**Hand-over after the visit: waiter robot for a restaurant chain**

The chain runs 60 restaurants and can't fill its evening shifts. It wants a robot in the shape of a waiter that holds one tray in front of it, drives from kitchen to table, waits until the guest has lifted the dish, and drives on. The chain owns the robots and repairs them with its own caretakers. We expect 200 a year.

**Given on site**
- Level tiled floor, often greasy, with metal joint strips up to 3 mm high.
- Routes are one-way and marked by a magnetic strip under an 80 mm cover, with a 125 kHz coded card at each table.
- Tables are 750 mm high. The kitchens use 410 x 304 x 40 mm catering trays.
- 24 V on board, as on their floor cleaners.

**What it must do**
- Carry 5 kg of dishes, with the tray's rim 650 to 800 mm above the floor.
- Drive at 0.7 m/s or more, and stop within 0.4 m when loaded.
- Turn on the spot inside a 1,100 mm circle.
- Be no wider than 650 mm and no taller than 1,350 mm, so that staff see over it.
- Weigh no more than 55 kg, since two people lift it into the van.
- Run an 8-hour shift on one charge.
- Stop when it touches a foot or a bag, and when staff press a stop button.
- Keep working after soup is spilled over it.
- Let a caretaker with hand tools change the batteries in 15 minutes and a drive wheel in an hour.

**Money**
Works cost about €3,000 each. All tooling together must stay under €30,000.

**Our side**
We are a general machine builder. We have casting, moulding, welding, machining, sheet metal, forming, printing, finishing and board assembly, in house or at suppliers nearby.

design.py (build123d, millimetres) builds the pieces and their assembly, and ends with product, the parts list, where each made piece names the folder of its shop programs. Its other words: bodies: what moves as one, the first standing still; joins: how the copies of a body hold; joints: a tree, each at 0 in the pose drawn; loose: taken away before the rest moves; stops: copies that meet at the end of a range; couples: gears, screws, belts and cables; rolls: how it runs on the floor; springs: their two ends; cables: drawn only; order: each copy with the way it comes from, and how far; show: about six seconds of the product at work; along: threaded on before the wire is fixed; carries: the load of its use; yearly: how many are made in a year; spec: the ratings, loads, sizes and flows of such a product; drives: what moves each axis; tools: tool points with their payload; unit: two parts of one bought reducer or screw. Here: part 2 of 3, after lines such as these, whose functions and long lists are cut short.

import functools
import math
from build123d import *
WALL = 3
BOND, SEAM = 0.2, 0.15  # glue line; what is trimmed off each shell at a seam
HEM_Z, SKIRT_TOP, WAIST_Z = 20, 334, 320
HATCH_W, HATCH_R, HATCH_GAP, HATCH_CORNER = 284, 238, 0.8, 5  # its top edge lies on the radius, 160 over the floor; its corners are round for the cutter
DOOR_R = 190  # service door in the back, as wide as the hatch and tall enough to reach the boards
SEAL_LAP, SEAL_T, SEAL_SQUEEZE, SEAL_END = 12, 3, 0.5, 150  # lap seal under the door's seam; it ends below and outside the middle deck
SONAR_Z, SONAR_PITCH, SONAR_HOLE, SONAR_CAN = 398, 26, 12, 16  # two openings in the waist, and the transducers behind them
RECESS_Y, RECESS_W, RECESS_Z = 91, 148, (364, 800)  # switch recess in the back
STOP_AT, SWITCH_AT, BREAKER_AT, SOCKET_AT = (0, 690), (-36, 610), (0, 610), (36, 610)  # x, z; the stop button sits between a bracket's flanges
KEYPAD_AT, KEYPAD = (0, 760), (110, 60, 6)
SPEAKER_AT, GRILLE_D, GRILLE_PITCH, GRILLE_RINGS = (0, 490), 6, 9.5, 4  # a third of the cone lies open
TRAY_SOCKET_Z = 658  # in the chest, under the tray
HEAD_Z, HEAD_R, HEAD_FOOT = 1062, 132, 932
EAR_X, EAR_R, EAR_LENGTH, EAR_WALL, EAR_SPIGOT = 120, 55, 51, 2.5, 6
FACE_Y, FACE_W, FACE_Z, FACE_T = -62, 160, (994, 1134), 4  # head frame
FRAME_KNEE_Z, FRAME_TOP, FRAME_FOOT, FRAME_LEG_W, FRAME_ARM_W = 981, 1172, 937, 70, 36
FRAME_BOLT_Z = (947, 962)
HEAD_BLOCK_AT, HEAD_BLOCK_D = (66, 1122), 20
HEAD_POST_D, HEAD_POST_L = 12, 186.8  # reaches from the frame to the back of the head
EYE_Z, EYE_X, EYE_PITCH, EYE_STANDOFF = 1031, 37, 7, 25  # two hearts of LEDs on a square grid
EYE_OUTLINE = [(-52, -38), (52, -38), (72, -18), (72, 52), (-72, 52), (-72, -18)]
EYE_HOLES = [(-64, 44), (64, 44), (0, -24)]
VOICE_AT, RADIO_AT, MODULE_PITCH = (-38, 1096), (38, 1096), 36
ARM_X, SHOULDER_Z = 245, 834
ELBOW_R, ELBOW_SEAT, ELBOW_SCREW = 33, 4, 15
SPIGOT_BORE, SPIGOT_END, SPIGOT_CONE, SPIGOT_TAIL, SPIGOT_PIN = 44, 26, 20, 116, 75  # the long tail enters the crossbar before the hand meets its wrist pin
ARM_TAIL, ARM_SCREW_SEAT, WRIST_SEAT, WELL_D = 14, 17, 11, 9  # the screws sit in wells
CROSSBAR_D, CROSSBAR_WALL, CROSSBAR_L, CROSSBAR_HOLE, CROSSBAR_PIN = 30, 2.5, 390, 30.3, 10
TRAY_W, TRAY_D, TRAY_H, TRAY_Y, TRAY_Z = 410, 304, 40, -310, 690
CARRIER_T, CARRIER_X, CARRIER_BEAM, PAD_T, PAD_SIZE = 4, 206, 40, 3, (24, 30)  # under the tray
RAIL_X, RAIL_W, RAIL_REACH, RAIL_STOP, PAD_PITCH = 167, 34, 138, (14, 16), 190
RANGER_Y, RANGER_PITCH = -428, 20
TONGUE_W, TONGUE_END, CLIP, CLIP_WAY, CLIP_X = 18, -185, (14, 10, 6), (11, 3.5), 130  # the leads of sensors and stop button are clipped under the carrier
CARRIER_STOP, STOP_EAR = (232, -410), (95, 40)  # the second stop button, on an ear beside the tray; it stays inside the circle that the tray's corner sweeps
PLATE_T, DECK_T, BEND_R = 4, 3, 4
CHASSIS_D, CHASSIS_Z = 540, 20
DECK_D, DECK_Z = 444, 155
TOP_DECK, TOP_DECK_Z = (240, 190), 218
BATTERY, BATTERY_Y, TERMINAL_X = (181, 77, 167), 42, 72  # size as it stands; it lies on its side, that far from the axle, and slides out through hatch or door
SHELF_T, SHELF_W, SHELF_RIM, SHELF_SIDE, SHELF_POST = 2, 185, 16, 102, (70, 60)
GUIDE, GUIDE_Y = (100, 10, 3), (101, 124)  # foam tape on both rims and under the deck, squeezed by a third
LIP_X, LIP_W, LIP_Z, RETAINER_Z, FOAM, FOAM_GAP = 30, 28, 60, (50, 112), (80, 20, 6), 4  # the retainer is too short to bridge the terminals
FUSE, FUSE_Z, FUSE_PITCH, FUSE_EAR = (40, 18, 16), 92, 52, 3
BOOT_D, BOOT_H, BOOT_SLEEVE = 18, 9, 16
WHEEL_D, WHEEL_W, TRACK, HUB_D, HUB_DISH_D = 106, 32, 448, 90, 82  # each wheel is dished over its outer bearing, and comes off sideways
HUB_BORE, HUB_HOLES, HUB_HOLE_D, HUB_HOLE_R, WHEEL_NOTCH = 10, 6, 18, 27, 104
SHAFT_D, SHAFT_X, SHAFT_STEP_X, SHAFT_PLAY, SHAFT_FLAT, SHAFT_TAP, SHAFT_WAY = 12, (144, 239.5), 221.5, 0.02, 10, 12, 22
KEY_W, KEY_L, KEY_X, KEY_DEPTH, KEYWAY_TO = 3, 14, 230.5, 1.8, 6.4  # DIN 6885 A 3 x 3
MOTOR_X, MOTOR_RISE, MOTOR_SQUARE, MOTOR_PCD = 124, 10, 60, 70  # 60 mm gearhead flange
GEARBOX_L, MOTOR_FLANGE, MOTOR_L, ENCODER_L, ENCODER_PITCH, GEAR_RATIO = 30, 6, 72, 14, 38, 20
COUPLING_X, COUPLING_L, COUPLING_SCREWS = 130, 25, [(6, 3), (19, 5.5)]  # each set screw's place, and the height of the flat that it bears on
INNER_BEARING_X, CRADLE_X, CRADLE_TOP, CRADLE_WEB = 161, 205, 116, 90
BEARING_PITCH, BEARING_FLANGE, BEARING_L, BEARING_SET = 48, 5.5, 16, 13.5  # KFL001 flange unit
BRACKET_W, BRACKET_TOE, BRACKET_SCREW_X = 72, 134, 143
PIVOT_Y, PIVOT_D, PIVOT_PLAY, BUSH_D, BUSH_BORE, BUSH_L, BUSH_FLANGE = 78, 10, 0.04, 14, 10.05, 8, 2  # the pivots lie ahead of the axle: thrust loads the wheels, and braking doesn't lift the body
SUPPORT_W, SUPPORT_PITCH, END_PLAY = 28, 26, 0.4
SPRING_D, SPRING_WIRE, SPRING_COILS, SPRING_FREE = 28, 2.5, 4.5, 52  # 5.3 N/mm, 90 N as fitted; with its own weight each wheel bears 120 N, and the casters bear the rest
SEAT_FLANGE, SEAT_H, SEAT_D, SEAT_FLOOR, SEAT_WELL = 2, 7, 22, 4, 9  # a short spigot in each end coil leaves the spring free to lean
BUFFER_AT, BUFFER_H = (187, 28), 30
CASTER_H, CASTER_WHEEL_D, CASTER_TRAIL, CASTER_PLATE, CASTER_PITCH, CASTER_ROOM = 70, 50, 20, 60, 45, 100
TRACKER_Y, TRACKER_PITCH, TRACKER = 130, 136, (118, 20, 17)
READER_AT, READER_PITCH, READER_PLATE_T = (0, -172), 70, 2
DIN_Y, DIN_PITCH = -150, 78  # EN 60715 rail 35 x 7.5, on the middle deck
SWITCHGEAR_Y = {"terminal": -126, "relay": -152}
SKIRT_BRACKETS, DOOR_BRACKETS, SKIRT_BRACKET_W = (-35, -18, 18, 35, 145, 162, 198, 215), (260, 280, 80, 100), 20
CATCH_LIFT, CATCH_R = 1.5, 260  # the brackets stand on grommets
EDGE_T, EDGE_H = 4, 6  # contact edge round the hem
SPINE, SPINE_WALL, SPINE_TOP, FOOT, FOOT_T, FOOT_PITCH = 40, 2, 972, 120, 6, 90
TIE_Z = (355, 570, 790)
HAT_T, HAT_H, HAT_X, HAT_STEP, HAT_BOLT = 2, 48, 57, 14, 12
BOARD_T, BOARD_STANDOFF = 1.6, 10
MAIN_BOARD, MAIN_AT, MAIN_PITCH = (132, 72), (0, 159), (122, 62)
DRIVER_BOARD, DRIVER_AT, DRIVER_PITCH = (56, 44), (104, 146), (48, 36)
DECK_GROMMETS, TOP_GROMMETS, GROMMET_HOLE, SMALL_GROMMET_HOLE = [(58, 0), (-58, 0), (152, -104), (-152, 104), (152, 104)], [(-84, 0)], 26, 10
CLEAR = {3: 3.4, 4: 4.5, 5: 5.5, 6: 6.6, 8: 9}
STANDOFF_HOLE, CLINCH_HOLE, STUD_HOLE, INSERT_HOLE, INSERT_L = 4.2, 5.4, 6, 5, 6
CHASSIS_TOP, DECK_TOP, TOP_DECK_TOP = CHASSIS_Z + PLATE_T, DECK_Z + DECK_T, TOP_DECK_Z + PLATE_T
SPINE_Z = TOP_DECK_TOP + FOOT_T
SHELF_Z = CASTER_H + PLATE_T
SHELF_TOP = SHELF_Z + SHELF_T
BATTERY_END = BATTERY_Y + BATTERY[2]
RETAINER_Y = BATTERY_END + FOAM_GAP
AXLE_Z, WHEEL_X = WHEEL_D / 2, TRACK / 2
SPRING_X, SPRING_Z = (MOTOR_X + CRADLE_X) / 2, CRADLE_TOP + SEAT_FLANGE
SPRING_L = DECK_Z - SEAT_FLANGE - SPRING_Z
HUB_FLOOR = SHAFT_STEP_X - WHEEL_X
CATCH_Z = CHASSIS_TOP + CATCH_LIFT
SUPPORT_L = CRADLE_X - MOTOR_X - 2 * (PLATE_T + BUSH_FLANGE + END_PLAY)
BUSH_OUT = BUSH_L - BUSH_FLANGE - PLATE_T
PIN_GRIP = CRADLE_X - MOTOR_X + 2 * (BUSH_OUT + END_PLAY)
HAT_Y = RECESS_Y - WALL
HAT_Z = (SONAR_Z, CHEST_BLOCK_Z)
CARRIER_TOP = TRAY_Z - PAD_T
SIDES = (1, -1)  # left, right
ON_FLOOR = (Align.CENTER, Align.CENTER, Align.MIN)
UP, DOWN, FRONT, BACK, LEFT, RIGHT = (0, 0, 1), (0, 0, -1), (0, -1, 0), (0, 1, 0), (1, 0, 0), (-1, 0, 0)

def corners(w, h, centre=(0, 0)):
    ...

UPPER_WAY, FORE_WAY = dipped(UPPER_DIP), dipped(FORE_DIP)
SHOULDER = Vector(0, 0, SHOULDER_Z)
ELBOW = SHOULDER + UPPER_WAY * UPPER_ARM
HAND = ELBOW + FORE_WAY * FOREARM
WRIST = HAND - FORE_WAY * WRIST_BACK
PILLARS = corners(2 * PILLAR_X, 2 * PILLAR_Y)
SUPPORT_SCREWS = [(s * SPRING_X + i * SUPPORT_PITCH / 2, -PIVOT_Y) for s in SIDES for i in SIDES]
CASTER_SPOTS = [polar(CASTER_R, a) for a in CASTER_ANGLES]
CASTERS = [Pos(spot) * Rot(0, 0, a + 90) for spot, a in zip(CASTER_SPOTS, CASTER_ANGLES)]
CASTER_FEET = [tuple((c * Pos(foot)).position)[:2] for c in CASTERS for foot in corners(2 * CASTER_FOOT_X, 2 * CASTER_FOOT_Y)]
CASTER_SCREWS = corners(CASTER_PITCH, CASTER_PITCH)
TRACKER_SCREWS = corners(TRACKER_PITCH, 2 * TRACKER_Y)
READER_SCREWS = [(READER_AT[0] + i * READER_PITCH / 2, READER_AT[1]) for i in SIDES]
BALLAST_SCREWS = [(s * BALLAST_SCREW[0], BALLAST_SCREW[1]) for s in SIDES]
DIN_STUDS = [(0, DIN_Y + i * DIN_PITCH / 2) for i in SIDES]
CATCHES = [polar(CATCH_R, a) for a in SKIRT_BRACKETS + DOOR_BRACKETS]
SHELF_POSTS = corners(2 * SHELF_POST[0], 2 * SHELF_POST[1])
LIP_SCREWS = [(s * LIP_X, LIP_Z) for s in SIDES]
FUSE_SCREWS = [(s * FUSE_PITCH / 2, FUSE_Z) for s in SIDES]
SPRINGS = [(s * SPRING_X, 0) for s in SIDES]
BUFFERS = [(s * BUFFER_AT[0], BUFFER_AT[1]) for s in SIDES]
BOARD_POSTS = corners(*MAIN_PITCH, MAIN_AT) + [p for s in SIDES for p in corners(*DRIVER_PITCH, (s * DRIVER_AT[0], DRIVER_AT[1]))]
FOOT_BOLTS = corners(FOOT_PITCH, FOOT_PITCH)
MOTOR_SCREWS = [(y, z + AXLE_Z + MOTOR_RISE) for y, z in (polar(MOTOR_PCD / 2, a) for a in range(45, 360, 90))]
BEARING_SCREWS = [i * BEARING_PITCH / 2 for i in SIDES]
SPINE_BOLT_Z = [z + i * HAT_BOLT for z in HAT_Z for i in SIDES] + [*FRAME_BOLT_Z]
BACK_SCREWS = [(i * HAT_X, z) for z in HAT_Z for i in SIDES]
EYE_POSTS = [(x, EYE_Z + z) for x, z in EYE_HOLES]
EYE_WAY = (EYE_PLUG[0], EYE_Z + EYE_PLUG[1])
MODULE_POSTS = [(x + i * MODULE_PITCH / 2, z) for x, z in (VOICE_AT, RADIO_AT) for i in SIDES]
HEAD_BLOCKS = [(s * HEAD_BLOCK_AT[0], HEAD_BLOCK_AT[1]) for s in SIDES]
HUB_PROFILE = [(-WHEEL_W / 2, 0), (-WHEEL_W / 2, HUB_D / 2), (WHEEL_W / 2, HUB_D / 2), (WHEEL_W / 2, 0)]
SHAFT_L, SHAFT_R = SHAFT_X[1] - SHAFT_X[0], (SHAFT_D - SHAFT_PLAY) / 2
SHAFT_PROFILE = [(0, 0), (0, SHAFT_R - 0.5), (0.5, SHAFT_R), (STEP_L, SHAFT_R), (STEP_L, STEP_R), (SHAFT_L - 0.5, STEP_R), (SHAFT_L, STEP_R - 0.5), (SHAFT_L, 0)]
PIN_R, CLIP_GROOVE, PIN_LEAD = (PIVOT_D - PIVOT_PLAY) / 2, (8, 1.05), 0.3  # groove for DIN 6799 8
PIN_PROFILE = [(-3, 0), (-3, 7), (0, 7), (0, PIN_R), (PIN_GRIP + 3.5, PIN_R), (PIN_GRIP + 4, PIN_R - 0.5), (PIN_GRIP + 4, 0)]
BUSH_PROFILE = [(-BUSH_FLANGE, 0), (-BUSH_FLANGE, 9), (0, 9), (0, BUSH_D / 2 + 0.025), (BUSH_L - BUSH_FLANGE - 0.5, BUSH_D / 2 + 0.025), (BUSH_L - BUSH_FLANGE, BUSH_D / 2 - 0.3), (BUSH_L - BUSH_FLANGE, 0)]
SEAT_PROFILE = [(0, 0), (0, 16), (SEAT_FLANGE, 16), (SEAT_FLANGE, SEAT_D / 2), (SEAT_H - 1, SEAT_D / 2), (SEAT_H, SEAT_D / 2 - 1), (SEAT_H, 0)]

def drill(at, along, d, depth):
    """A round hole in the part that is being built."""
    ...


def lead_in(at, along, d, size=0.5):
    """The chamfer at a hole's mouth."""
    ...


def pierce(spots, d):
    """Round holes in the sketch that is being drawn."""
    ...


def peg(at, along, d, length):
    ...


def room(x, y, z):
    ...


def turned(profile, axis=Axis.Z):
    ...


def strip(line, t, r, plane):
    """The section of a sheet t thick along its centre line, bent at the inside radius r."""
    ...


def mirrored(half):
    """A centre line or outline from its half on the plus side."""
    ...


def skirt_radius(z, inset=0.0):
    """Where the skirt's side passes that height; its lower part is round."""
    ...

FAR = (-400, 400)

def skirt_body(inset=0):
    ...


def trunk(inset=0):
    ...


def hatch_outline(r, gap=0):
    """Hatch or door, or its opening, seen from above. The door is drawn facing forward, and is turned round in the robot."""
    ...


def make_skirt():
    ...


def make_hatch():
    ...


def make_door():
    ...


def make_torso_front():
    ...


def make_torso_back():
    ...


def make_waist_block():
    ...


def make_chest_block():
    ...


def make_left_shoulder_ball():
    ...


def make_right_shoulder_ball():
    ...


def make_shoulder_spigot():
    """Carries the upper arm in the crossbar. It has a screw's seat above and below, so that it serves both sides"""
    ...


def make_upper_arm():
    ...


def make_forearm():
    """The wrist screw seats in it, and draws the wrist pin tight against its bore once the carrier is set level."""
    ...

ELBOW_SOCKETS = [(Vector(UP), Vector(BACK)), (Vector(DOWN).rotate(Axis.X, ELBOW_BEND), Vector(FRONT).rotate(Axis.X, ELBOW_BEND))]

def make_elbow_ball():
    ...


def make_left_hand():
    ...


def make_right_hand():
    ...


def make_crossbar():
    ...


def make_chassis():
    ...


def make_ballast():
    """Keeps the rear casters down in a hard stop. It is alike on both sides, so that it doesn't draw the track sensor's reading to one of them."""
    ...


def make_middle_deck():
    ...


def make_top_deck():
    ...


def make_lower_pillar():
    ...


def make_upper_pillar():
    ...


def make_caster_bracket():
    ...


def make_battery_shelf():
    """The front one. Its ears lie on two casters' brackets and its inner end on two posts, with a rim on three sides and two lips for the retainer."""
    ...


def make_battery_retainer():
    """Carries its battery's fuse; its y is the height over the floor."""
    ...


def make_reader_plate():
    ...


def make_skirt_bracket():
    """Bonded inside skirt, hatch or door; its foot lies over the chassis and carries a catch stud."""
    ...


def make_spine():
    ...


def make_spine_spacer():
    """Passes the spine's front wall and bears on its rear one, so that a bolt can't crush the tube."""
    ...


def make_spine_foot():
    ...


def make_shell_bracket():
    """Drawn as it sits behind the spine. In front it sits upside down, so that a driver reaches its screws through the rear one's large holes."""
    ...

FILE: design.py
def make_head_frame():
    t = FACE_T / 2
    leg, face = -SPINE / 2 - t, FACE_Y + t
    section = strip([(leg, FRAME_FOOT), (leg, FRAME_KNEE_Z), (face, FRAME_KNEE_Z), (face, FRAME_TOP - t), (12, FRAME_TOP - t)], FACE_T, FACE_T, Plane.YZ)
    with BuildPart() as part:
        extrude(section, FRAME_LEG_W / 2, both=True)
        for s in SIDES:
            add(room(sorted((s * FRAME_ARM_W / 2, s * FRAME_LEG_W)), FAR, (FACE_Z[1], FRAME_TOP)), mode=Mode.SUBTRACT)
        with BuildSketch(Plane.XZ.offset(-FACE_Y)):
            with Locations((0, sum(FACE_Z) / 2)):
                RectangleRounded(FACE_W, FACE_Z[1] - FACE_Z[0], 14)
        extrude(amount=-FACE_T)
        for spots, d in ((EYE_POSTS + MODULE_POSTS, STANDOFF_HOLE), (HEAD_BLOCKS, CLEAR[4] + 1), ([(0, HEAD_Z)], CLEAR[4]), ([EYE_WAY], GROMMET_HOLE)):
            for x, z in spots:
                drill((x, FACE_Y, z), BACK, d, FACE_T)
        for z in FRAME_BOLT_Z:
            drill((0, -SPINE / 2, z), FRONT, CLEAR[6], FACE_T)
        drill((0, 0, FRAME_TOP), DOWN, 4, FACE_T)
    return part.part


HEAD_POST_TAP = 10


def make_head_post():
    with BuildPart() as part:
        Cylinder(HEAD_POST_D / 2, HEAD_POST_L, align=ON_FLOOR)
        for z, way in ((0, UP), (HEAD_POST_L, DOWN)):
            drill((0, 0, z), way, 4, HEAD_POST_TAP)
            drill((0, 0, z), way, 3.3, HEAD_POST_TAP + 3)
    return part.part


# ---------------------------------------------------------------- drive unit, drawn for the left side, all
def make_cradle():
    """U-shaped support of motor and bearings. It is alike at both ends, so that it serves both sides."""
    t = PLATE_T / 2
    section = strip([(MOTOR_X + t, CHASSIS_TOP), (MOTOR_X + t, CRADLE_TOP - t), (CRADLE_X - t, CRADLE_TOP - t), (CRADLE_X - t, CHASSIS_TOP)], PLATE_T, BEND_R, Plane.XZ)
    with BuildPart() as part:
        extrude(section, PIVOT_Y + 20, both=True)
        with BuildSketch(Plane.YZ) as cheek:
            Polygon(*mirrored([(CRADLE_WEB / 2, CRADLE_TOP + 9), (CRADLE_WEB / 2, 96), (PIVOT_Y + 15, 65), (PIVOT_Y + 15, 40), (40, 32)])[::-1], align=None)
            fillet(cheek.vertices().filter_by_position(Axis.Y, 0, 100), 8)
        extrude(amount=CRADLE_X + 1, mode=Mode.INTERSECT)
        with BuildSketch(Plane.YZ.offset(CRADLE_X)):  # the shaft comes in from below
            with Locations((0, AXLE_Z - 20)):
                SlotCenterToCenter(40, SHAFT_WAY, rotation=90)
        extrude(amount=-PLATE_T, mode=Mode.SUBTRACT)
        drill((MOTOR_X, 0, AXLE_Z), LEFT, 24.3, PLATE_T)
        for y, z in MOTOR_SCREWS:
            drill((MOTOR_X, y, z), LEFT, 4, PLATE_T)
        for y in BEARING_SCREWS:
            drill((CRADLE_X, y, AXLE_Z), RIGHT, STUD_HOLE, PLATE_T)
            drill((BRACKET_SCREW_X, y, CRADLE_TOP), DOWN, CLEAR[4] + 1, PLATE_T)  # room to line the inner bearing up
        for s in SIDES:
            drill((MOTOR_X, s * PIVOT_Y, AXLE_Z), LEFT, BUSH_D, CRADLE_X - MOTOR_X)
        drill((SPRING_X, 0, CRADLE_TOP), DOWN, 4, PLATE_T)
    return part.part


def make_bearing_bracket():
    x, z = INNER_BEARING_X - PLATE_T / 2, CRADLE_TOP - 1.5 * PLATE_T
    section = strip([(x, AXLE_Z - 20), (x, z), (BRACKET_TOE, z)], PLATE_T, BEND_R, Plane.XZ)
    with BuildPart() as part:
        extrude(section, BRACKET_W / 2, both=True)
        drill((INNER_BEARING_X, 0, AXLE_Z), RIGHT, SHAFT_WAY, PLATE_T)
        for y in BEARING_SCREWS:
            drill((INNER_BEARING_X, y, AXLE_Z), RIGHT, STUD_HOLE, PLATE_T)
            drill((BRACKET_SCREW_X, y, CRADLE_TOP - PLATE_T), DOWN, 4, PLATE_T)
    return part.part


def make_pivot_support():
    x = (SUPPORT_L - PLATE_T) / 2
    section = strip(mirrored([(x, CHASSIS_TOP + PLATE_T / 2), (x, AXLE_Z + SUPPORT_W / 2)]), PLATE_T, BEND_R, Plane.XZ)
    with BuildPart() as part:
        extrude(section, SUPPORT_W / 2, both=True)
        fillet(part.edges().filter_by(Axis.X).group_by(Axis.Z)[-1], 10)
        drill((-SUPPORT_L / 2, 0, AXLE_Z), LEFT, PIVOT_D, SUPPORT_L)
        for s in SIDES:
            drill((s * SUPPORT_PITCH / 2, 0, CHASSIS_TOP), UP, CLEAR[4], PLATE_T)
    return part.part


def make_pivot_pin():
    with BuildPart() as part:
        turned(PIN_PROFILE)
        with BuildSketch(Plane.XY.offset(PIN_GRIP)):
            Circle(PIVOT_D)
            Circle(CLIP_GROOVE[0] / 2, mode=Mode.SUBTRACT)
        extrude(amount=CLIP_GROOVE[1], mode=Mode.SUBTRACT)
        chamfer(part.edges().filter_by(GeomType.CIRCLE).filter_by_position(Axis.Z, PIN_GRIP - 0.1, PIN_GRIP + 0.1).sort_by(SortBy.RADIUS)[-1], PIN_LEAD)
    return part.part


def make_pivot_bush():
    with BuildPart() as part:
        turned(BUSH_PROFILE)
        drill((0, 0, -BUSH_FLANGE), UP, BUSH_BORE, BUSH_L)
        lead_in((0, 0, BUSH_L - BUSH_FLANGE), DOWN, BUSH_BORE, 0.3)
        lead_in((0, 0, -BUSH_FLANGE), UP, BUSH_BORE, 0.3)
    return part.part


def make_spring_seat():
    with BuildPart() as part:
        turned(SEAT_PROFILE)
        drill((0, 0, 0), UP, CLEAR[4], SEAT_H)
        drill((0, 0, SEAT_FLOOR), UP, SEAT_WELL, SEAT_H)
    return part.part


def make_spring():
    """The room that the coils take as fitted"""
    with BuildPart() as part:
        with BuildSketch():
            Circle(SPRING_D / 2)
            Circle(SPRING_D / 2 - SPRING_WIRE, mode=Mode.SUBTRACT)
        extrude(amount=SPRING_L)
    return part.part


def make_wheel_shaft():
    with BuildPart() as part:
        turned(SHAFT_PROFILE)
        with BuildSketch(Plane.YZ.offset(HUB_BORE / 2 - KEY_DEPTH)):
            with Locations((0, KEY_X - SHAFT_X[0])):
                SlotOverall(KEY_L, KEY_W, rotation=90)
        extrude(amount=KEY_W, mode=Mode.SUBTRACT)
        add(room((COUPLING_SCREWS[1][1], SHAFT_D), FAR, (0, SHAFT_FLAT)), mode=Mode.SUBTRACT)
        drill((0, 0, SHAFT_L), DOWN, 4, SHAFT_TAP)
        drill((0, 0, SHAFT_L), DOWN, 3.3, SHAFT_TAP + 2)
    return part.part


def make_wheel_hub():
    with BuildPart() as part:
        turned(HUB_PROFILE)
        drill((0, 0, HUB_FLOOR), DOWN, HUB_DISH_D, WHEEL_W)
        drill((0, 0, HUB_FLOOR), UP, HUB_BORE, WHEEL_W)
        lead_in((0, 0, HUB_FLOOR), UP, HUB_BORE)
        with BuildSketch():
            Rectangle(KEYWAY_TO, KEY_W, align=(Align.MIN, Align.CENTER))
            with PolarLocations(HUB_HOLE_R, HUB_HOLES):
                Circle(HUB_HOLE_D / 2)
        extrude(amount=WHEEL_W, both=True, mode=Mode.SUBTRACT)
    return part.part


def make_tyre():
    w, r = WHEEL_W / 2, WHEEL_D / 2
    with BuildPart() as part:
        with BuildSketch(Plane.XZ) as section:
            with BuildLine():
                Polyline((r - 1.5, w), (HUB_D / 2, w), (HUB_D / 2, -w), (r - 1.5, -w))
                ThreePointArc((r - 1.5, -w), (r, 0), (r - 1.5, w))
            make_face()
            fillet(section.vertices().group_by(Axis.X)[-1], 3)
        revolve(axis=Axis.Z)
    return part.part


# ---------------------------------------------------------------- circuit boards, bare
def board(size, pitch):
    with BuildPart() as part:
        with BuildSketch():
            RectangleRounded(*size, 3)
            pierce(corners(*pitch), 3.2)
        extrude(amount=BOARD_T)
    return part.part


def make_main_board():
    return board(MAIN_BOARD, MAIN_PITCH)


def make_driver_board():
    return board(DRIVER_BOARD, DRIVER_PITCH)


def make_eye_board():
    with BuildPart() as part:
        with BuildSketch():
            Polygon(*EYE_OUTLINE, align=None)
            pierce(EYE_HOLES, 3.2)
        extrude(amount=BOARD_T)
    return part.part


def motor_flange(length):
    with BuildSketch() as flange:
        RectangleRounded(MOTOR_SQUARE, MOTOR_SQUARE, 4)
        pierce([(y, z - AXLE_Z - MOTOR_RISE) for y, z in MOTOR_SCREWS], CLEAR[4])
    extrude(flange.sketch, length, DOWN)


def make_gearhead():
    with BuildPart() as part:
        motor_flange(GEARBOX_L)
        add(peg((0, -MOTOR_RISE, 0), UP, 24, 3))
        drill((0, -MOTOR_RISE, 4 - GEARBOX_L), UP, 8.06, GEARBOX_L)
        drill((0, -MOTOR_RISE, 4 - GEARBOX_L), UP, 11.2, 10)
        drill((0, 0, -GEARBOX_L), UP, 9.2, 14)
    return part.part


def make_gearhead_shaft():
    with BuildPart() as part:
        add(peg((0, 0, 4 - GEARBOX_L), UP, 8, GEARBOX_L + 13))
        add(peg((0, 0, 4 - GEARBOX_L), UP, 11, 10))
        add(room((COUPLING_SCREWS[0][1], 4), FAR, (5, 17)), mode=Mode.SUBTRACT)
    return part.part


def make_gearhead_pinion():
    return sleeve(5.97, [(4, 0), (4, 4.4), (14, 4.4), (14, 0)])


def make_motor():
    with BuildPart() as part:
        motor_flange(MOTOR_FLANGE)
        add(peg((0, 0, 0), DOWN, MOTOR_SQUARE - 2, MOTOR_L))
        drill((0, 0, 0), DOWN, 6.06, MOTOR_L)
        drill((0, 0, -14), DOWN, 33, 36)
        for s in SIDES:
            drill((s * ENCODER_PITCH / 2, 0, -MOTOR_L), UP, 3, 7)
    return part.part


def make_motor_rotor():
    with BuildPart() as part:
        add(peg((0, 0, 13), DOWN, 6, MOTOR_L + 21))
        add(peg((0, 0, -14.1), DOWN, 32, 35.8))
    return part.part


def make_encoder():
    with BuildPart() as part:
        turned([(0, 0), (0, 24), (2, 24), (2, 14), (ENCODER_L - 1, 14), (ENCODER_L, 13), (ENCODER_L, 0)])
        drill((0, 0, 0), UP, 16, 9)
        for s in SIDES:
            drill((s * ENCODER_PITCH / 2, 0, 0), UP, CLEAR[3], 2)
    return part.part


def make_encoder_magnet():
    return sleeve(6.03, [(3, 0), (3, 7.5), (8, 7.5), (8, 0)])


def make_coupling():
    """Two hubs and the elastic spider that takes up misalignment, as one body"""
    with BuildPart() as part:
        Cylinder(12.5, COUPLING_L, align=ON_FLOOR)
        drill((0, 0, 0), UP, 8, 12)
        drill((0, 0, COUPLING_L), DOWN, SHAFT_D, 12)
        for z, _ in COUPLING_SCREWS:
            drill((0, 0, z), LEFT, 4, 13)
    return part.part


def make_bearing_housing():
    with BuildPart() as part:
        with BuildSketch() as flange:
            Circle(19)
            with Locations(*[(x, 0) for x in BEARING_SCREWS]):
                Circle(7.5)
            add(Face(Wire.make_polygon([(-27.6, -6.5), (-9.1, -16.6), (9.1, -16.6), (27.6, -6.5), (27.6, 6.5), (9.1, 16.6), (-9.1, 16.6), (-27.6, 6.5)])))
            pierce([(x, 0) for x in BEARING_SCREWS], 7)
        extrude(flange.sketch, BEARING_FLANGE)
        Cylinder(17, 11, align=ON_FLOOR)
        drill((0, 0, 0), UP, 18.06, 11)
        drill((0, 0, 0), UP, 24, 2)
    return part.part


def make_bearing_ring():
    with BuildPart() as part:
        Cylinder(9, BEARING_L, align=ON_FLOOR)
        drill((0, 0, 0), UP, SHAFT_D, BEARING_L)
        drill((0, 0, BEARING_SET), LEFT, 3, 9)
    return part.part


def make_key():
    with BuildPart() as part:
        with BuildSketch(Plane.YZ):
            SlotOverall(KEY_L, KEY_W, rotation=90)
        extrude(amount=KEY_W)
    return part.part


def make_buffer():
    with BuildPart() as part:
        turned([(-BUFFER_H, 0), (-BUFFER_H, 9), (1 - BUFFER_H, 10), (0, 10), (0, 3), (12, 3), (12, 0)])
    return part.part


def make_droop_foot():
    with BuildPart() as part:
        turned([(-4, 0), (-4, 6.7), (0, 8), (0, 0)])
    return part.part


def make_caster_plate():
    with BuildPart() as part:
        with BuildSketch(Plane.XY.offset(CASTER_H)):
            RectangleRounded(CASTER_PLATE, CASTER_PLATE, 5)
            pierce(CASTER_SCREWS, CLEAR[6])
        extrude(amount=-3)
        add(peg((0, 0, CASTER_H - 3), DOWN, 44, 6))
        drill((0, 0, CASTER_H - 9), UP, 20.1, 6)
    return part.part


def make_caster_fork():
    axle = CASTER_WHEEL_D / 2
    with BuildPart() as part:
        with BuildSketch(Plane.YZ):
            Polygon((-16, 57), (CASTER_TRAIL - 8, axle - 7), (CASTER_TRAIL + 8, axle - 7), (CASTER_TRAIL + 8, axle + 4), (16, 57), align=None)
        extrude(amount=14, both=True)
        add(room((-11.5, 11.5), FAR, (0, 57)), mode=Mode.SUBTRACT)
        add(peg((0, 0, 57), UP, 44, 4))
        add(peg((0, 0, 57), UP, 20, 10))
        add(peg((-14, CASTER_TRAIL, axle), LEFT, 8, 28))
    return part.part


def make_caster_wheel():
    with BuildPart() as part:
        Cylinder(CASTER_WHEEL_D / 2, 22.6, rotation=(0, 90, 0))
        fillet(part.edges().filter_by(GeomType.CIRCLE), 4)
        drill((-12, 0, 0), LEFT, 8.06, 24)
    return part.part


TERMINAL_Y, TERMINAL_D, TERMINAL_H, LUG_H = 20, 12, 6, 4


def make_battery():
    """As it stands upright, its terminals on top."""
    with BuildPart() as part:
        Box(*BATTERY, align=ON_FLOOR)
        fillet(part.edges(), 3)
        with Locations(*[(s * TERMINAL_X, TERMINAL_Y, BATTERY[2]) for s in SIDES]):
            Cylinder(TERMINAL_D / 2, TERMINAL_H, align=ON_FLOOR)  # M5 terminal with its bolt
    return part.part


def make_terminal_boot():
    """Covers a terminal and its lug; the lead leaves by the sleeve."""
    with BuildPart() as part:
        turned([(0, 0), (0, BOOT_D / 2), (BOOT_H - 2, BOOT_D / 2), (BOOT_H, BOOT_D / 2 - 2), (BOOT_H, 0)])
        add(peg((0, 0, LUG_H), LEFT, 7, BOOT_SLEEVE))
        drill((0, 0, 0), UP, TERMINAL_D - 0.4, TERMINAL_H)
        drill((0, 0, LUG_H), LEFT, 3.2, BOOT_SLEEVE)
    return part.part


def foam(size):
    with BuildPart() as part:
        Box(*size, align=ON_FLOOR)
    return part.part


def make_shelf_post():
    with BuildPart() as part:
        with BuildSketch():
            RegularPolygon(3.5, 6, major_radius=False)
        extrude(amount=SHELF_Z - CHASSIS_TOP)
        add(peg((0, 0, 0), DOWN, 4, 6))
    return part.part


def eared_box(size, pitch, ear_t, sunk=0):
    with BuildPart() as part:
        with BuildSketch():
            RectangleRounded(pitch + 14, min(size[1], 20), 3)
            pierce([(s * pitch / 2, 0) for s in SIDES], CLEAR[4])
        extrude(amount=ear_t)
        with Locations((0, 0, -sunk)):
            Box(*size, align=ON_FLOOR)
    return part.part


def make_track_sensor():
    """Its face lies flush with the chassis' underside, so that the steel doesn't screen it."""
    return eared_box(TRACKER, TRACKER_PITCH, 4, PLATE_T)


def make_card_reader():
    return eared_box((READER_PITCH - 12, 46, 12), READER_PITCH, 2)


def make_din_rail():
    with BuildPart() as part:
        with BuildSketch(Plane.XZ):
            Polygon(*mirrored([(13.5, 0), (13.5, 6.5), (17.5, 6.5), (17.5, 7.5), (12.5, 7.5), (12.5, 1)]), align=None)
        extrude(amount=DIN_PITCH / 2 + 8, both=True)
        for s in SIDES:
            drill((0, s * DIN_PITCH / 2, 0), UP, CLEAR[6], 1)
    return part.part


DIN_TERMINAL = (31, 48)  # from the rail's middle and over its foot


def din_module(width, height):
    """Rail-mounted switchgear, all to one outline"""
    with BuildPart() as part:
        with BuildSketch(Plane.XZ):
            catch = [(16, 7.5), (16, 20), (17.5, 20), (17.5, 6.5), (16.9, 6.5), (17.9, 3), (19, 3), (19, 20), (20.5, 20), (20.5, 3)]
            Polygon(*mirrored([*catch, (40, 3), (40, DIN_TERMINAL[1]), (22, DIN_TERMINAL[1]), (22, height)]), align=None)
        extrude(amount=width / 2 - 0.1, both=True)
    return part.part


def make_return_terminal():
    return din_module(8, 52)


def make_fuse_holder():
    return eared_box(FUSE, FUSE_PITCH, FUSE_EAR)


def make_breaker():
    """Its body lies against the panel's inside; bush and button come through."""
    with BuildPart() as part:
        add(room((-7.5, 7.5), (-15, 15), (-32 - WALL, -WALL)))
        turned([(-WALL, 0), (-WALL, 6), (6, 6), (6, 3.5), (11, 3.5), (11, 0)])
    return part.part


def make_relay():
    return din_module(28, 70)


def make_thermal_pad():
    with BuildPart() as part:
        Box(25, 20, BOARD_STANDOFF - DECK_T + 1, align=ON_FLOOR)  # the board squeezes it by 1
    return part.part


def make_cable_tie():
    """Drawn tight round the spine and the looms on both its sides."""
    with BuildPart() as part:
        with BuildSketch() as band:
            Polygon(*mirrored([(20, -SPINE / 2), (31.5, -10), (36.5, 0), (31.5, SPINE / 2)]), align=None)
            inside = band.sketch.face()
            offset(amount=1.2)
            add(inside, mode=Mode.SUBTRACT)
        extrude(amount=4.8)
    return part.part


def grommet(t):
    with BuildPart() as part:
        turned([(-2, 0), (-2, GROMMET_HOLE / 2), (0, 14), (0, GROMMET_HOLE / 2), (t, GROMMET_HOLE / 2), (t, 16), (t + 2, 16), (t + 2, 0)])
        drill((0, 0, -2), UP, 21, t + 4)
    return part.part


def make_deck_grommet():
    return grommet(DECK_T)


def make_grommet():
    return grommet(PLATE_T)


def make_small_grommet():
    r = SMALL_GROMMET_HOLE / 2
    return sleeve(7, [(-CATCH_LIFT, 0), (-CATCH_LIFT, r + 2), (0, r + 2), (0, r), (4, r), (4, r + 0.7), (5.5, r - 0.5), (5.5, 0)])


def make_catch_stud():
    """Snaps through a small grommet; both flanks are ramps, so it pulls out by hand."""
    with BuildPart() as part:
        turned([(-PLATE_T, 0), (-PLATE_T, 2), (0, 2), (0, 3.5), (7, 3.5), (8, 4.2), (8.6, 4.2), (11.5, 2.5), (11.5, 0)])
        socket_key(11.5, 2.5, 3)
    return part.part


def rim(start, arc):
    """Contact edge, pushed over the hem; its bead closes a switch when it meets a foot or a bag."""
    out, inner = (lambda z: skirt_radius(z, -0.1)), (lambda z: skirt_radius(z, WALL + 0.1))
    low, top, lip = HEM_Z - 1.5, HEM_Z + EDGE_H, HEM_Z + 3
    bead = [(out(HEM_Z) + EDGE_T - 1.5, low), (out(HEM_Z) + EDGE_T, HEM_Z), (out(top) + EDGE_T, top - 2), (out(top) + EDGE_T - 2, top)]
    with BuildPart() as part:
        with BuildSketch(Plane.XZ.rotated((0, 0, start))):
            Polygon((inner(HEM_Z) - 1, low), *bead, (out(top), top), (out(HEM_Z), HEM_Z), (inner(HEM_Z), HEM_Z), (inner(lip), lip), (inner(lip) - 1, lip), align=None)
        revolve(axis=Axis.Z, revolution_arc=arc)
    return part.part


def make_skirt_rim():
    return rim(300, 120)


def make_hatch_rim():
    return rim(240.5, 59)


def make_door_seal():
    """Stuck under the skirt round the door's opening. The door lies on its free half, so the seam is a gutter that drains to both sides."""
    wide, opening, narrow = (Pos(0, 0, SEAL_END) * hatch_outline(DOOR_R, gap) for gap in (SEAL_LAP, HATCH_GAP / 2, -SEAL_LAP))
    proud, stuck, under = (skirt_body(WALL + depth) for depth in (-SEAL_SQUEEZE, BOND / 2, SEAL_T))
    with BuildPart() as part:
        extrude(wide - opening, SKIRT_TOP, UP)
        add(stuck, mode=Mode.INTERSECT)
        add(Solid.extrude((opening - narrow).face(), (0, 0, SKIRT_TOP)) & proud)
        add(under, mode=Mode.SUBTRACT)
    return part.part


def make_sonar():
    with BuildPart() as part:
        Box(20, 45, 1.6, align=(Align.CENTER, Align.CENTER, Align.MAX))
        with Locations(*[(0, s * SONAR_PITCH / 2) for s in SIDES]):
            Cylinder(SONAR_CAN / 2, 12, align=ON_FLOOR)
        add(room((-6, 6), (-20, -12), (-8, -1.6)))
    return part.part


def make_ranger():
    with BuildPart() as part:
        add(room((-15, 15), (-7, 7), (-12, 0)))
        for s in SIDES:
            add(peg((s * 9, -7, -6), FRONT, 7, 1))
            drill((s * RANGER_PITCH / 2, 0, 0), DOWN, 3, 8)
    return part.part


FILM_T, FILM_TAIL = 0.5, 47


def make_tray_sensor():
    with BuildPart() as part:
        with BuildSketch():
            Circle(9.15)
            Rectangle(FILM_TAIL, 7.6, align=(Align.MIN, Align.CENTER))
        extrude(amount=FILM_T)
    return part.part


def make_cable_clip():
    with BuildPart() as part:
        Box(*CLIP, align=ON_FLOOR)
        with Locations((0, 0, 1)):
            Box(CLIP_WAY[0], CLIP[1], CLIP_WAY[1], align=ON_FLOOR, mode=Mode.SUBTRACT)
            Box(1, CLIP[1], CLIP[2], align=ON_FLOOR, mode=Mode.SUBTRACT)
    return part.part


def module(height):
    with BuildPart() as part:
        with BuildSketch():
            RectangleRounded(MODULE_PITCH + 8, height, 2)
            pierce([(s * MODULE_PITCH / 2, 0) for s in SIDES], 3.2)
        extrude(amount=BOARD_T)
        Box(MODULE_PITCH - 10, height - 4, 8, align=ON_FLOOR)
    return part.part


def make_voice_module():
    return module(30)


def make_radio_module():
    return module(20)


def make_speaker():
    with BuildPart() as part:
        turned([(8, 0), (0.5, 41), (0, 41), (0, 46), (2, 46), (14, 22), (14, 20), (25, 20), (25, 0)])
    return part.part


def make_keypad():
    """Ten figures, go and return, beside a display of table number and charge."""
    with BuildPart() as part:
        with BuildSketch():
            RectangleRounded(*KEYPAD[:2], 4)
        extrude(amount=KEYPAD[2])
        with BuildSketch(Plane.XY.offset(KEYPAD[2])):
            with Locations((22, 0)), GridLocations(15, 17, 4, 3):
                RectangleRounded(12, 13, 2)
        extrude(amount=0.6)
        with BuildSketch(Plane.XY.offset(KEYPAD[2])):
            with Locations((-30, 0)):
                RectangleRounded(38, 24, 2)
        extrude(amount=-0.6, mode=Mode.SUBTRACT)
    return part.part


def make_stop_button():
    with BuildPart() as part:
        turned([(-38, 0), (-38, 9), (-28, 9), (-28, 11), (0, 11), (0, 14.5), (7, 14.5), (7, 9), (13, 9), (13, 20), (19, 20), (23, 13), (24, 0)])
    return part.part


def make_power_switch():
    with BuildPart() as part:
        turned([(-38, 0), (-38, 9), (-28, 9), (-28, 11), (0, 11), (0, 12.5), (2.5, 11.5), (2.5, 8), (4, 8), (4, 0)])
    return part.part


def make_charge_socket():
    with BuildPart() as part:
        turned([(-22, 0), (-22, 6), (-14, 6), (-14, 8), (0, 8), (0, 9.5), (2, 9.5), (2, 8), (7, 8), (7, 6.5), (-3, 6.5), (-3, 0)])
    return part.part


def make_tray_socket():
    with BuildPart() as part:
        turned([(-18, 0), (-18, 4.5), (-12, 4.5), (-12, 6), (0, 6), (0, 7.5), (1.5, 7.5), (1.5, 6), (6, 6), (6, 4.7), (-3, 4.7), (-3, 0)])
    return part.part


def nut(d, flats, height):
    with BuildPart() as part:
        with BuildSketch():
            RegularPolygon(flats / 2, 6, major_radius=False)
            Circle(d / 2, mode=Mode.SUBTRACT)
        extrude(amount=height)
    return part.part


def make_tray():
    """Deep-drawn catering tray with a rolled rim."""
    def bowl(inset):
        with BuildPart() as bowl:
            with BuildSketch(Plane.XY.offset(inset)):
                RectangleRounded(TRAY_W - 38 - 2 * inset, TRAY_D - 38 - 2 * inset, 20 - inset)
            extrude(amount=TRAY_H - 1, taper=-17)
            fillet(bowl.edges().group_by(Axis.Z)[0], 8 - inset)
        return bowl.part

    outside, inside = bowl(0), bowl(0.8)
    with BuildPart() as part:
        with BuildSketch(Plane.XY.offset(TRAY_H)):
            RectangleRounded(TRAY_W, TRAY_D, 36)
        extrude(amount=-4)
        fillet(part.edges().filter_by(Plane.XY), 1.9)
        add(outside)
        add(inside, mode=Mode.SUBTRACT)
        add(inside.moved(Location((0, 0, 1))), mode=Mode.SUBTRACT)
    return part.part


TRIVET_T, TRAY_T = 16, 0.8


def make_trivet():
    with BuildPart() as part:
        with BuildSketch():
            Ellipse(158, 118)
        extrude(amount=TRIVET_T)
    return part.part


def make_dish():
    with BuildPart() as part:
        turned([(0, 0), (0, 84), (19, 101), (19, 111), (22, 111), (22, 98), (3, 82), (3, 0)])
    return part.part


# ---------------------------------------------------------------- standard parts
def socket_key(z, flats, depth):
    with BuildSketch(Plane.XY.offset(z)) as key:
        RegularPolygon(flats / 2, 6, major_radius=False)
    extrude(key.sketch, -depth, mode=Mode.SUBTRACT)


def cap_screw(d, length):
    """ISO 4762"""
    head, flats = {4: (7, 3), 5: (8.5, 4), 6: (10, 5), 8: (13, 6)}[d]
    with BuildPart() as part:
        turned([(-length, 0), (-length, d / 2 - 0.5), (0.5 - length, d / 2), (0, d / 2), (0, head / 2), (0.9 * d, head / 2), (d, head / 2 - 0.1 * d), (d, 0)])
        socket_key(d, flats, 0.55 * d)
    return part.part


def button_screw(d, length):
    """ISO 7380"""
    head, flats, high = {3: 5.7, 4: 7.6, 8: 14}[d], {3: 2, 4: 2.5, 8: 5}[d], 0.55 * d
    with BuildPart() as part:
        turned([(-length, 0), (-length, 0.38 * d), (0.12 * d - length, d / 2), (0, d / 2), (0, head / 2), (0.15 * high, head / 2), (0.65 * high, 0.39 * head), (high, 0.62 * flats), (high, 0)])
        socket_key(high, flats, 0.6 * high)
    return part.part


def washer_screw(length, washer_d, washer_t):
    """ISO 7380 M4 with a captive washer"""
    with BuildPart() as part:
        add(Pos(0, 0, washer_t) * button_screw(4, length))
        Cylinder(washer_d / 2, washer_t, align=ON_FLOOR)
    return part.part


def make_cover_screw():
    return washer_screw(8, 9, 0.5)


def make_wheel_screw():
    return washer_screw(12, 16, 2)


def make_spring_pin():
    """ISO 13337, squeezed from 10.4 into its holes; its slot is left out"""
    r = CROSSBAR_PIN / 2 + 0.02
    return sleeve(CROSSBAR_PIN - 2, [(0, 0), (0, r - 0.3), (0.5, r), (SPINE - 0.5, r), (SPINE, r - 0.3), (SPINE, 0)])


def make_stud():
    """Self-clinching, M6x18, its head flush with the sheet"""
    with BuildPart() as part:
        turned([(0, 0), (0, 3), (17.4, 3), (18, 2.4), (18, 0)])
    return part.part


def set_screw(d, length):
    """ISO 4026"""
    with BuildPart() as part:
        turned([(-length, 0), (-length, 0.4 * d), (0.1 * d - length, d / 2), (0, d / 2), (0, 0)])
        socket_key(0, d / 2, 0.65 * d)
    return part.part


def sleeve(bore, profile):
    with BuildPart() as part:
        turned(profile)
        drill((0, 0, profile[0][0]), UP, bore, profile[-1][0] - profile[0][0])
    return part.part


def standoff(length):
    return sleeve(3, [(0, 0), (0, STANDOFF_HOLE / 2), (length, STANDOFF_HOLE / 2), (length, 0)])


def make_e_clip():
    with BuildPart() as part:
        with BuildSketch():
            Circle(8)
            Circle(CLIP_GROOVE[0] / 2, mode=Mode.SUBTRACT)
            Rectangle(8, 6.5, align=(Align.MIN, Align.CENTER), mode=Mode.SUBTRACT)
        extrude(amount=1)
    return part.part


# ---------------------------------------------------------------- places
def at(point, way=UP, x=None):
    return Plane(point, x_dir=x, z_dir=way).location


def level(spots, z, way=UP):
    return [at((x, y, z), way, LEFT) for x, y in spots]


def upright(spots, y, way):
    return [at((x, y, z), way, LEFT) for x, z in spots]


def both_units(*places):
    """Places on the left or in front, then the same turned round."""
    return [Rot(0, 0, a) * place for a in (0, 180) for place in places]


def on_axle(x, way=LEFT):
    return at((x, 0, AXLE_Z), way, BACK)


def on_chest(z):
    """On the chest's middle line, facing out."""
    point, normal = min(trunk().find_intersection_points(Axis((0, 0, z), FRONT)), key=lambda hit: hit[0].Y)
    return at(point, normal, LEFT)


def on_arm(side, origin, way):
    return at(origin + Vector(side * ARM_X, 0, 0), way, LEFT)


SHOULDERS = [on_arm(s, SHOULDER, UPPER_WAY) for s in SIDES]
ELBOWS = [on_arm(s, ELBOW, FORE_WAY) for s in SIDES]
HANDS = [on_arm(s, HAND, FORE_WAY) for s in SIDES]
BEARINGS = both_units(on_axle(INNER_BEARING_X), on_axle(CRADLE_X))
INNER_RINGS = [b * Rot(0, 0, 90) for b in BEARINGS]
GEARHEADS = both_units(at((MOTOR_X, 0, AXLE_Z + MOTOR_RISE), LEFT, BACK))
MOTORS = [g * Pos(0, 0, -GEARBOX_L) for g in GEARHEADS]
ENCODERS = [m * Pos(0, 0, -MOTOR_L) * Rot(180, 0, 0) for m in MOTORS]
COUPLINGS = both_units(on_axle(COUPLING_X))
EARS = [at((s * EAR_X, 0, HEAD_Z), (s, 0, 0), (0, 0, -s)) for s in SIDES]
PIN_HEAD_X = CRADLE_X + BUSH_OUT + END_PLAY
BOARD_Z = DECK_Z + BOARD_STANDOFF
EYE_Y, MODULE_Y = FACE_Y + FACE_T - EYE_STANDOFF, FACE_Y + BOARD_STANDOFF
HEAD_BLOCK_TURN = math.degrees(math.atan2(HEAD_BLOCK_AT[0], HEAD_BLOCK_AT[1] - HEAD_Z))
BLOCK_SCREWS = [(x, z - HAT_STEP) for x, z in BACK_SCREWS]

PANEL = upright([STOP_AT, SWITCH_AT, BREAKER_AT, SOCKET_AT], RECESS_Y, BACK)
SPINE_GRIPS = [(FACE_T, 0, z) if z in FRAME_BOLT_Z else (HAT_T, HAT_T, z) for z in SPINE_BOLT_Z]  # what each bolt holds in front and behind
DRIVERS = [(s * DRIVER_AT[0], DRIVER_AT[1]) for s in SIDES]
TRAY_PADS = corners(2 * RAIL_X, PAD_PITCH, (0, TRAY_Y))
FOAM_Z = RETAINER_Z[1] - FOAM[1] / 2 - 4
POLE_Z = SHELF_TOP + BATTERY[1] / 2 + TERMINAL_Y
CLIPS = [at((x, y, CARRIER_TOP - CARRIER_T), DOWN, across) for x, y, across in
         [(0, TONGUE_END - CLIP[1], LEFT), (0, WRIST.Y + CARRIER_BEAM, LEFT), *[(s * CLIP_X, WRIST.Y, BACK) for s in SIDES]]]

if __name__ == "__main__":
    m3, m4, m8, m6_nut, stud = button_screw(3, 6), button_screw(4, 8), button_screw(8, 16), nut(6, 10, 7), make_stud()
    clinch_nut = sleeve(4, [(-0.9, 0), (-0.9, CLINCH_HOLE / 2), (0, CLINCH_HOLE / 2), (0, 3.95), (2, 3.95), (2, 0)])
    m5, m12_nut, tray_socket = cap_screw(5, 16), nut(12, 15, 3), on_chest(TRAY_SOCKET_Z)

    def copies(piece, places):
        return [place * piece for place in places]

    assembly = Compound(children=[
        Pos(0, 0, CHASSIS_Z) * make_chassis(),  # Chassis-1
        Pos(0, 0, DECK_Z) * make_middle_deck(),  # Middle deck-1
        Pos(0, 0, TOP_DECK_Z) * make_top_deck(),  # Top deck-1
        *copies(make_lower_pillar(), level(PILLARS, CHASSIS_TOP)),  # Lower pillar
        *copies(make_upper_pillar(), level(PILLARS, DECK_TOP)),  # Upper pillar
        *copies(m8, level(PILLARS, CHASSIS_Z, DOWN) + level(PILLARS, TOP_DECK_TOP)),  # Pillar screw
        *copies(make_caster_bracket(), CASTERS),  # Caster bracket
        *copies(make_caster_plate(), CASTERS),  # Caster plate
        *copies(make_caster_fork(), level(CASTER_SPOTS, 0)),  # Caster fork
        *copies(make_caster_wheel(), [Pos(x, y + CASTER_TRAIL, CASTER_WHEEL_D / 2) for x, y in CASTER_SPOTS]),  # Caster wheel
        *copies(stud, [c * p for c in CASTERS for p in level(CASTER_SCREWS, SHELF_TOP, DOWN)]),  # Caster stud
        *copies(m6_nut, [c * p for c in CASTERS for p in level(CASTER_SCREWS, CASTER_H - 3, DOWN)]),  # Caster nut
        *copies(m4, level(CASTER_FEET + SUPPORT_SCREWS, CHASSIS_TOP + PLATE_T)),  # Bracket screw
        *copies(make_pivot_support(), [Pos(s * SPRING_X, -PIVOT_Y, 0) for s in SIDES]),  # Pivot support
        *copies(make_pivot_pin(), [at((s * PIN_HEAD_X, -PIVOT_Y, AXLE_Z), (-s, 0, 0)) for s in SIDES]),  # Pivot pin
        *copies(make_e_clip(), [at((s * (PIN_HEAD_X - PIN_GRIP), -PIVOT_Y, AXLE_Z), (-s, 0, 0), DOWN) for s in SIDES]),  # Pivot clip
        *copies(make_pivot_bush(), [at((s * x, -PIVOT_Y, AXLE_Z), (s * w, 0, 0)) for s in SIDES for x, w in ((MOTOR_X + PLATE_T, -1), (CRADLE_X - PLATE_T, 1))]),  # Pivot bush
        *copies(make_cradle(), both_units(Location())),  # Cradle
        *copies(make_bearing_bracket(), both_units(Location())),  # Bearing bracket
        *copies(make_bearing_housing(), BEARINGS),  # Bearing housing
        *copies(make_bearing_ring(), INNER_RINGS),  # Bearing inner ring
        *copies(stud, [b * Pos(x, 0, -PLATE_T) for b in BEARINGS for x in BEARING_SCREWS]),  # Bearing stud
        *copies(m6_nut, [b * Pos(x, 0, BEARING_FLANGE) * Rot(0, 0, 30) for b in BEARINGS for x in BEARING_SCREWS]),  # Bearing nut
        *copies(m4, both_units(*level([(BRACKET_SCREW_X, y) for y in BEARING_SCREWS], CRADLE_TOP), Pos(SPRING_X, 0, CRADLE_TOP + SEAT_FLOOR))),  # Cradle screw
        *copies(set_screw(3, 3), [b * at((SHAFT_R + 3, 0, BEARING_SET), LEFT) for b in INNER_RINGS]),  # Bearing set screw
        *copies(make_gearhead(), GEARHEADS),  # Gearhead
        *copies(make_gearhead_shaft(), both_units(on_axle(MOTOR_X))),  # Gearhead shaft
        *copies(make_gearhead_pinion(), MOTORS),  # Gearhead pinion
        *copies(make_motor(), MOTORS),  # Motor
        *copies(make_motor_rotor(), MOTORS),  # Motor rotor
        *copies(make_encoder(), ENCODERS),  # Encoder
        *copies(make_encoder_magnet(), ENCODERS),  # Encoder magnet
        *copies(m3, [e * Pos(s * ENCODER_PITCH / 2, 0, 2) for e in ENCODERS for s in SIDES]),  # Encoder screw
        *copies(cap_screw(4, 40), both_units(*[at((MOTOR_X - GEARBOX_L - MOTOR_FLANGE, y, z), RIGHT) for y, z in MOTOR_SCREWS])),  # Motor screw
        *copies(make_coupling(), COUPLINGS),  # Coupling
        *copies(set_screw(4, 6), [c * at((flat + 6, 0, z), LEFT) for c in COUPLINGS for z, flat in COUPLING_SCREWS]),  # Coupling screw
        *copies(make_wheel_shaft(), both_units(on_axle(SHAFT_X[0]))),  # Wheel shaft
        *copies(make_key(), both_units(on_axle(KEY_X) * Pos(HUB_BORE / 2 - KEY_DEPTH, 0, 0))),  # Wheel key
        *copies(make_wheel_hub(), both_units(on_axle(WHEEL_X))),  # Wheel hub
        *copies(make_tyre(), both_units(on_axle(WHEEL_X))),  # Tyre
        *copies(make_wheel_screw(), both_units(on_axle(WHEEL_X + WHEEL_W / 2))),  # Wheel screw
        *copies(make_spring_seat(), level(SPRINGS, CRADLE_TOP) + level(SPRINGS, DECK_Z, DOWN)),  # Spring seat
        *copies(m4, level(SPRINGS, DECK_Z - SEAT_FLOOR, DOWN)),  # Seat screw
        *copies(make_spring(), level(SPRINGS, SPRING_Z)),  # Spring
        *copies(make_buffer(), level(BUFFERS, DECK_Z)),  # Bump buffer
        *copies(m6_nut, level(BUFFERS, DECK_TOP)),  # Buffer nut
        *copies(make_droop_foot(), level([(s * (CRADLE_X + 1), PIVOT_Y) for s in SIDES], CHASSIS_TOP, DOWN)),  # Droop buffer
        *copies(make_shelf_post(), level(SHELF_POSTS, CHASSIS_TOP)),  # Shelf post
        *copies(make_battery_shelf(), both_units(Location())),  # Battery shelf
        *copies(clinch_nut, both_units(*upright(LIP_SCREWS, SHELF_T - RETAINER_Y, BACK))),  # Shelf nut
        *copies(make_battery(), both_units(at((0, -BATTERY_Y, SHELF_TOP + BATTERY[1] / 2), FRONT, LEFT))),  # Battery
        *copies(make_terminal_boot(), both_units(*upright([(s * TERMINAL_X, POLE_Z) for s in SIDES], -BATTERY_END, FRONT))),  # Terminal boot
        *copies(make_battery_retainer(), both_units(at((0, -RETAINER_Y, 0), FRONT, LEFT))),  # Battery retainer
        *copies(make_fuse_holder(), both_units(at((0, -RETAINER_Y - DECK_T, FUSE_Z), FRONT, LEFT))),  # Fuse holder
        *copies(button_screw(4, 6), both_units(*upright(FUSE_SCREWS, -RETAINER_Y - DECK_T - FUSE_EAR, FRONT))),  # Fuse screw
        *copies(foam(FOAM), both_units(at((0, -RETAINER_Y, FOAM_Z), BACK, LEFT))),  # Foam strip
        *copies(foam(GUIDE), both_units(*[at((s * SHELF_W / 2, -GUIDE_Y[0], SHELF_TOP + 10), (-s, 0, 0), BACK) for s in SIDES]) + both_units(at((0, -GUIDE_Y[1], DECK_Z), DOWN, LEFT))),  # Guide strip
        *copies(m4, both_units(*upright(LIP_SCREWS, -RETAINER_Y - DECK_T, FRONT))),  # Retainer screw
        *copies(make_track_sensor(), level([(0, -s * TRACKER_Y) for s in SIDES], CHASSIS_TOP)),  # Track sensor
        Pos(*READER_AT, CHASSIS_TOP) * make_reader_plate(),  # Reader plate-1
        Pos(*READER_AT, CHASSIS_TOP + READER_PLATE_T) * make_card_reader(),  # Card reader-1
        Pos(0, 0, CHASSIS_TOP) * make_ballast(),  # Ballast-1
        *copies(m8, level(BALLAST_SCREWS, CHASSIS_Z, DOWN)),  # Ballast screw
        Pos(0, DIN_Y, DECK_TOP) * make_din_rail(),  # DIN rail-1
        *copies(stud, level(DIN_STUDS, DECK_Z)),  # Rail stud
        *copies(m6_nut, level(DIN_STUDS, DECK_TOP + 1)),  # Rail nut
        Pos(0, SWITCHGEAR_Y["terminal"], DECK_TOP) * make_return_terminal(),  # Return terminal-1
        Pos(0, SWITCHGEAR_Y["relay"], DECK_TOP) * make_relay(),  # Drive relay-1
        *copies(m4, level(TRACKER_SCREWS + READER_SCREWS, CHASSIS_TOP + 4)),  # Sensor screw
        *copies(make_deck_grommet(), level(DECK_GROMMETS, DECK_Z)),  # Deck grommet
        *copies(make_grommet(), level(TOP_GROMMETS, TOP_DECK_Z) + upright([EYE_WAY], FACE_Y, BACK)),  # Grommet
        *copies(standoff(BOARD_STANDOFF), level(BOARD_POSTS, DECK_Z) + upright(MODULE_POSTS, FACE_Y, BACK)),  # Standoff
        Pos(*MAIN_AT, BOARD_Z) * make_main_board(),  # Main board-1
        *copies(make_driver_board(), level(DRIVERS, BOARD_Z)),  # Driver board
        *copies(make_thermal_pad(), level(DRIVERS, DECK_TOP)),  # Thermal pad
        *copies(m3, level(BOARD_POSTS, BOARD_Z + BOARD_T) + upright(MODULE_POSTS, MODULE_Y + BOARD_T, BACK) + upright(EYE_POSTS, EYE_Y - BOARD_T, FRONT)),  # Board screw
        Pos(0, 0, TOP_DECK_TOP) * make_spine_foot(),  # Spine foot-1
        Location() * make_spine(),  # Spine-1
        *copies(cap_screw(8, 20), level(FOOT_BOLTS, SPINE_Z)),  # Foot bolt
        *copies(nut(8, 13, 9.2), level(FOOT_BOLTS, TOP_DECK_Z, DOWN)),  # Foot nut
        Location() * make_skirt(),  # Skirt-1
        Location() * make_hatch(),  # Hatch-1
        Rot(0, 0, 180) * make_door(),  # Door-1
        Rot(0, 0, 180) * make_door_seal(),  # Door seal-1
        *copies(make_skirt_rim(), both_units(Location())),  # Skirt rim
        *copies(make_hatch_rim(), both_units(Location())),  # Hatch rim
        *copies(make_skirt_bracket(), [Rot(0, 0, a) for a in SKIRT_BRACKETS + DOOR_BRACKETS]),  # Skirt bracket
        *copies(make_catch_stud(), level(CATCHES, CATCH_Z, DOWN)),  # Catch stud
        *copies(make_small_grommet(), level(CATCHES, CHASSIS_TOP, DOWN)),  # Catch grommet
        *copies(make_shell_bracket(), [Pos(0, 0, z) * Rot(a, 0, 0) for a in (0, 180) for z in HAT_Z]),  # Shell bracket
        *copies(clinch_nut, upright(BACK_SCREWS, HAT_Y - HAT_T, FRONT)),  # Clinch nut
        *copies(cap_screw(6, 55), [at((0, -SPINE / 2 - front, z), FRONT) for front, _, z in SPINE_GRIPS]),  # Spine bolt
        *copies(make_spine_spacer(), [at((0, -SPINE / 2, z), BACK) for z in SPINE_BOLT_Z]),  # Spine spacer
        *copies(m6_nut, [at((0, SPINE / 2 + rear, z), BACK) for _, rear, z in SPINE_GRIPS]),  # Spine nut
        *copies(make_cable_tie(), [Pos(0, 0, z) for z in TIE_Z]),  # Cable tie
        Location() * make_torso_front(),  # Torso front-1
        Rot(0, 0, 180) * make_torso_back(),  # Torso back-1
        Location() * make_waist_block(),  # Waist block-1
        Location() * make_chest_block(),  # Chest block-1
        *copies(sleeve(4, [(-INSERT_L, 0), (-INSERT_L, INSERT_HOLE / 2), (0, INSERT_HOLE / 2), (0, 0)]), upright(BLOCK_SCREWS, -HAT_Y, BACK) + upright(HEAD_BLOCKS, FACE_Y, BACK)),  # Insert
        *copies(m4, upright(BLOCK_SCREWS, HAT_T - HAT_Y, BACK)),  # Shell screw
        *copies(make_cover_screw(), upright(BACK_SCREWS, RECESS_Y, BACK) + upright([(0, HEAD_Z)], HEAD_R, BACK)),  # Cover screw
        at((0, -HAT_Y, SONAR_Z), FRONT, LEFT) * make_sonar(),  # Ultrasonic sensor-1
        *copies(make_stop_button(), [PANEL[0], *level([CARRIER_STOP], CARRIER_TOP)]),  # Stop button
        PANEL[1] * make_power_switch(),  # Power switch-1
        PANEL[2] * make_breaker(),  # Breaker-1
        PANEL[3] * make_charge_socket(),  # Charge socket-1
        at((KEYPAD_AT[0], RECESS_Y, KEYPAD_AT[1]), BACK, RIGHT) * make_keypad(),  # Keypad-1
        upright([SPEAKER_AT], HAT_Y, FRONT)[0] * make_speaker(),  # Speaker-1
        tray_socket * make_tray_socket(),  # Tray socket-1
        *copies(m12_nut, [PANEL[2], tray_socket * at((0, 0, -WALL), DOWN)]),  # Bush nut
        *copies(nut(22, 26, 4), upright([STOP_AT, SWITCH_AT], HAT_Y, FRONT) + level([CARRIER_STOP], CARRIER_TOP - CARRIER_T, DOWN)),  # Switch nut
        *copies(nut(16, 19, 3), upright([SOCKET_AT], HAT_Y, FRONT)),  # Socket nut
        Pos(0, 0, SHOULDER_Z) * make_crossbar(),  # Crossbar-1
        at((0, -SPINE / 2, SHOULDER_Z), BACK) * make_spring_pin(),  # Crossbar pin-1
        *copies(make_shoulder_spigot(), [SHOULDERS[0], SHOULDERS[1] * Rot(0, 0, 180)]),  # Shoulder spigot
        *copies(cap_screw(6, 30), [p * at((-s * SPIGOT_PIN, 0, -CROSSBAR_D / 2), DOWN) for s, p in zip(SIDES, SHOULDERS)]),  # Spigot screw
        SHOULDERS[0] * make_left_shoulder_ball(),  # Left shoulder ball-1
        SHOULDERS[1] * make_right_shoulder_ball(),  # Right shoulder ball-1
        *copies(make_upper_arm(), SHOULDERS),  # Upper arm
        *copies(make_elbow_ball(), ELBOWS),  # Elbow ball
        *copies(make_forearm(), ELBOWS),  # Forearm
        HANDS[0] * make_left_hand(),  # Left hand-1
        HANDS[1] * make_right_hand(),  # Right hand-1
        *copies(m5, [p * at((0, ARM_SCREW_SEAT, 0), BACK) for p in SHOULDERS]
                + [p * at(way * ELBOW_SCREW + top * ARM_SCREW_SEAT, top) for p in ELBOWS for way, top in ELBOW_SOCKETS]),  # Arm screw
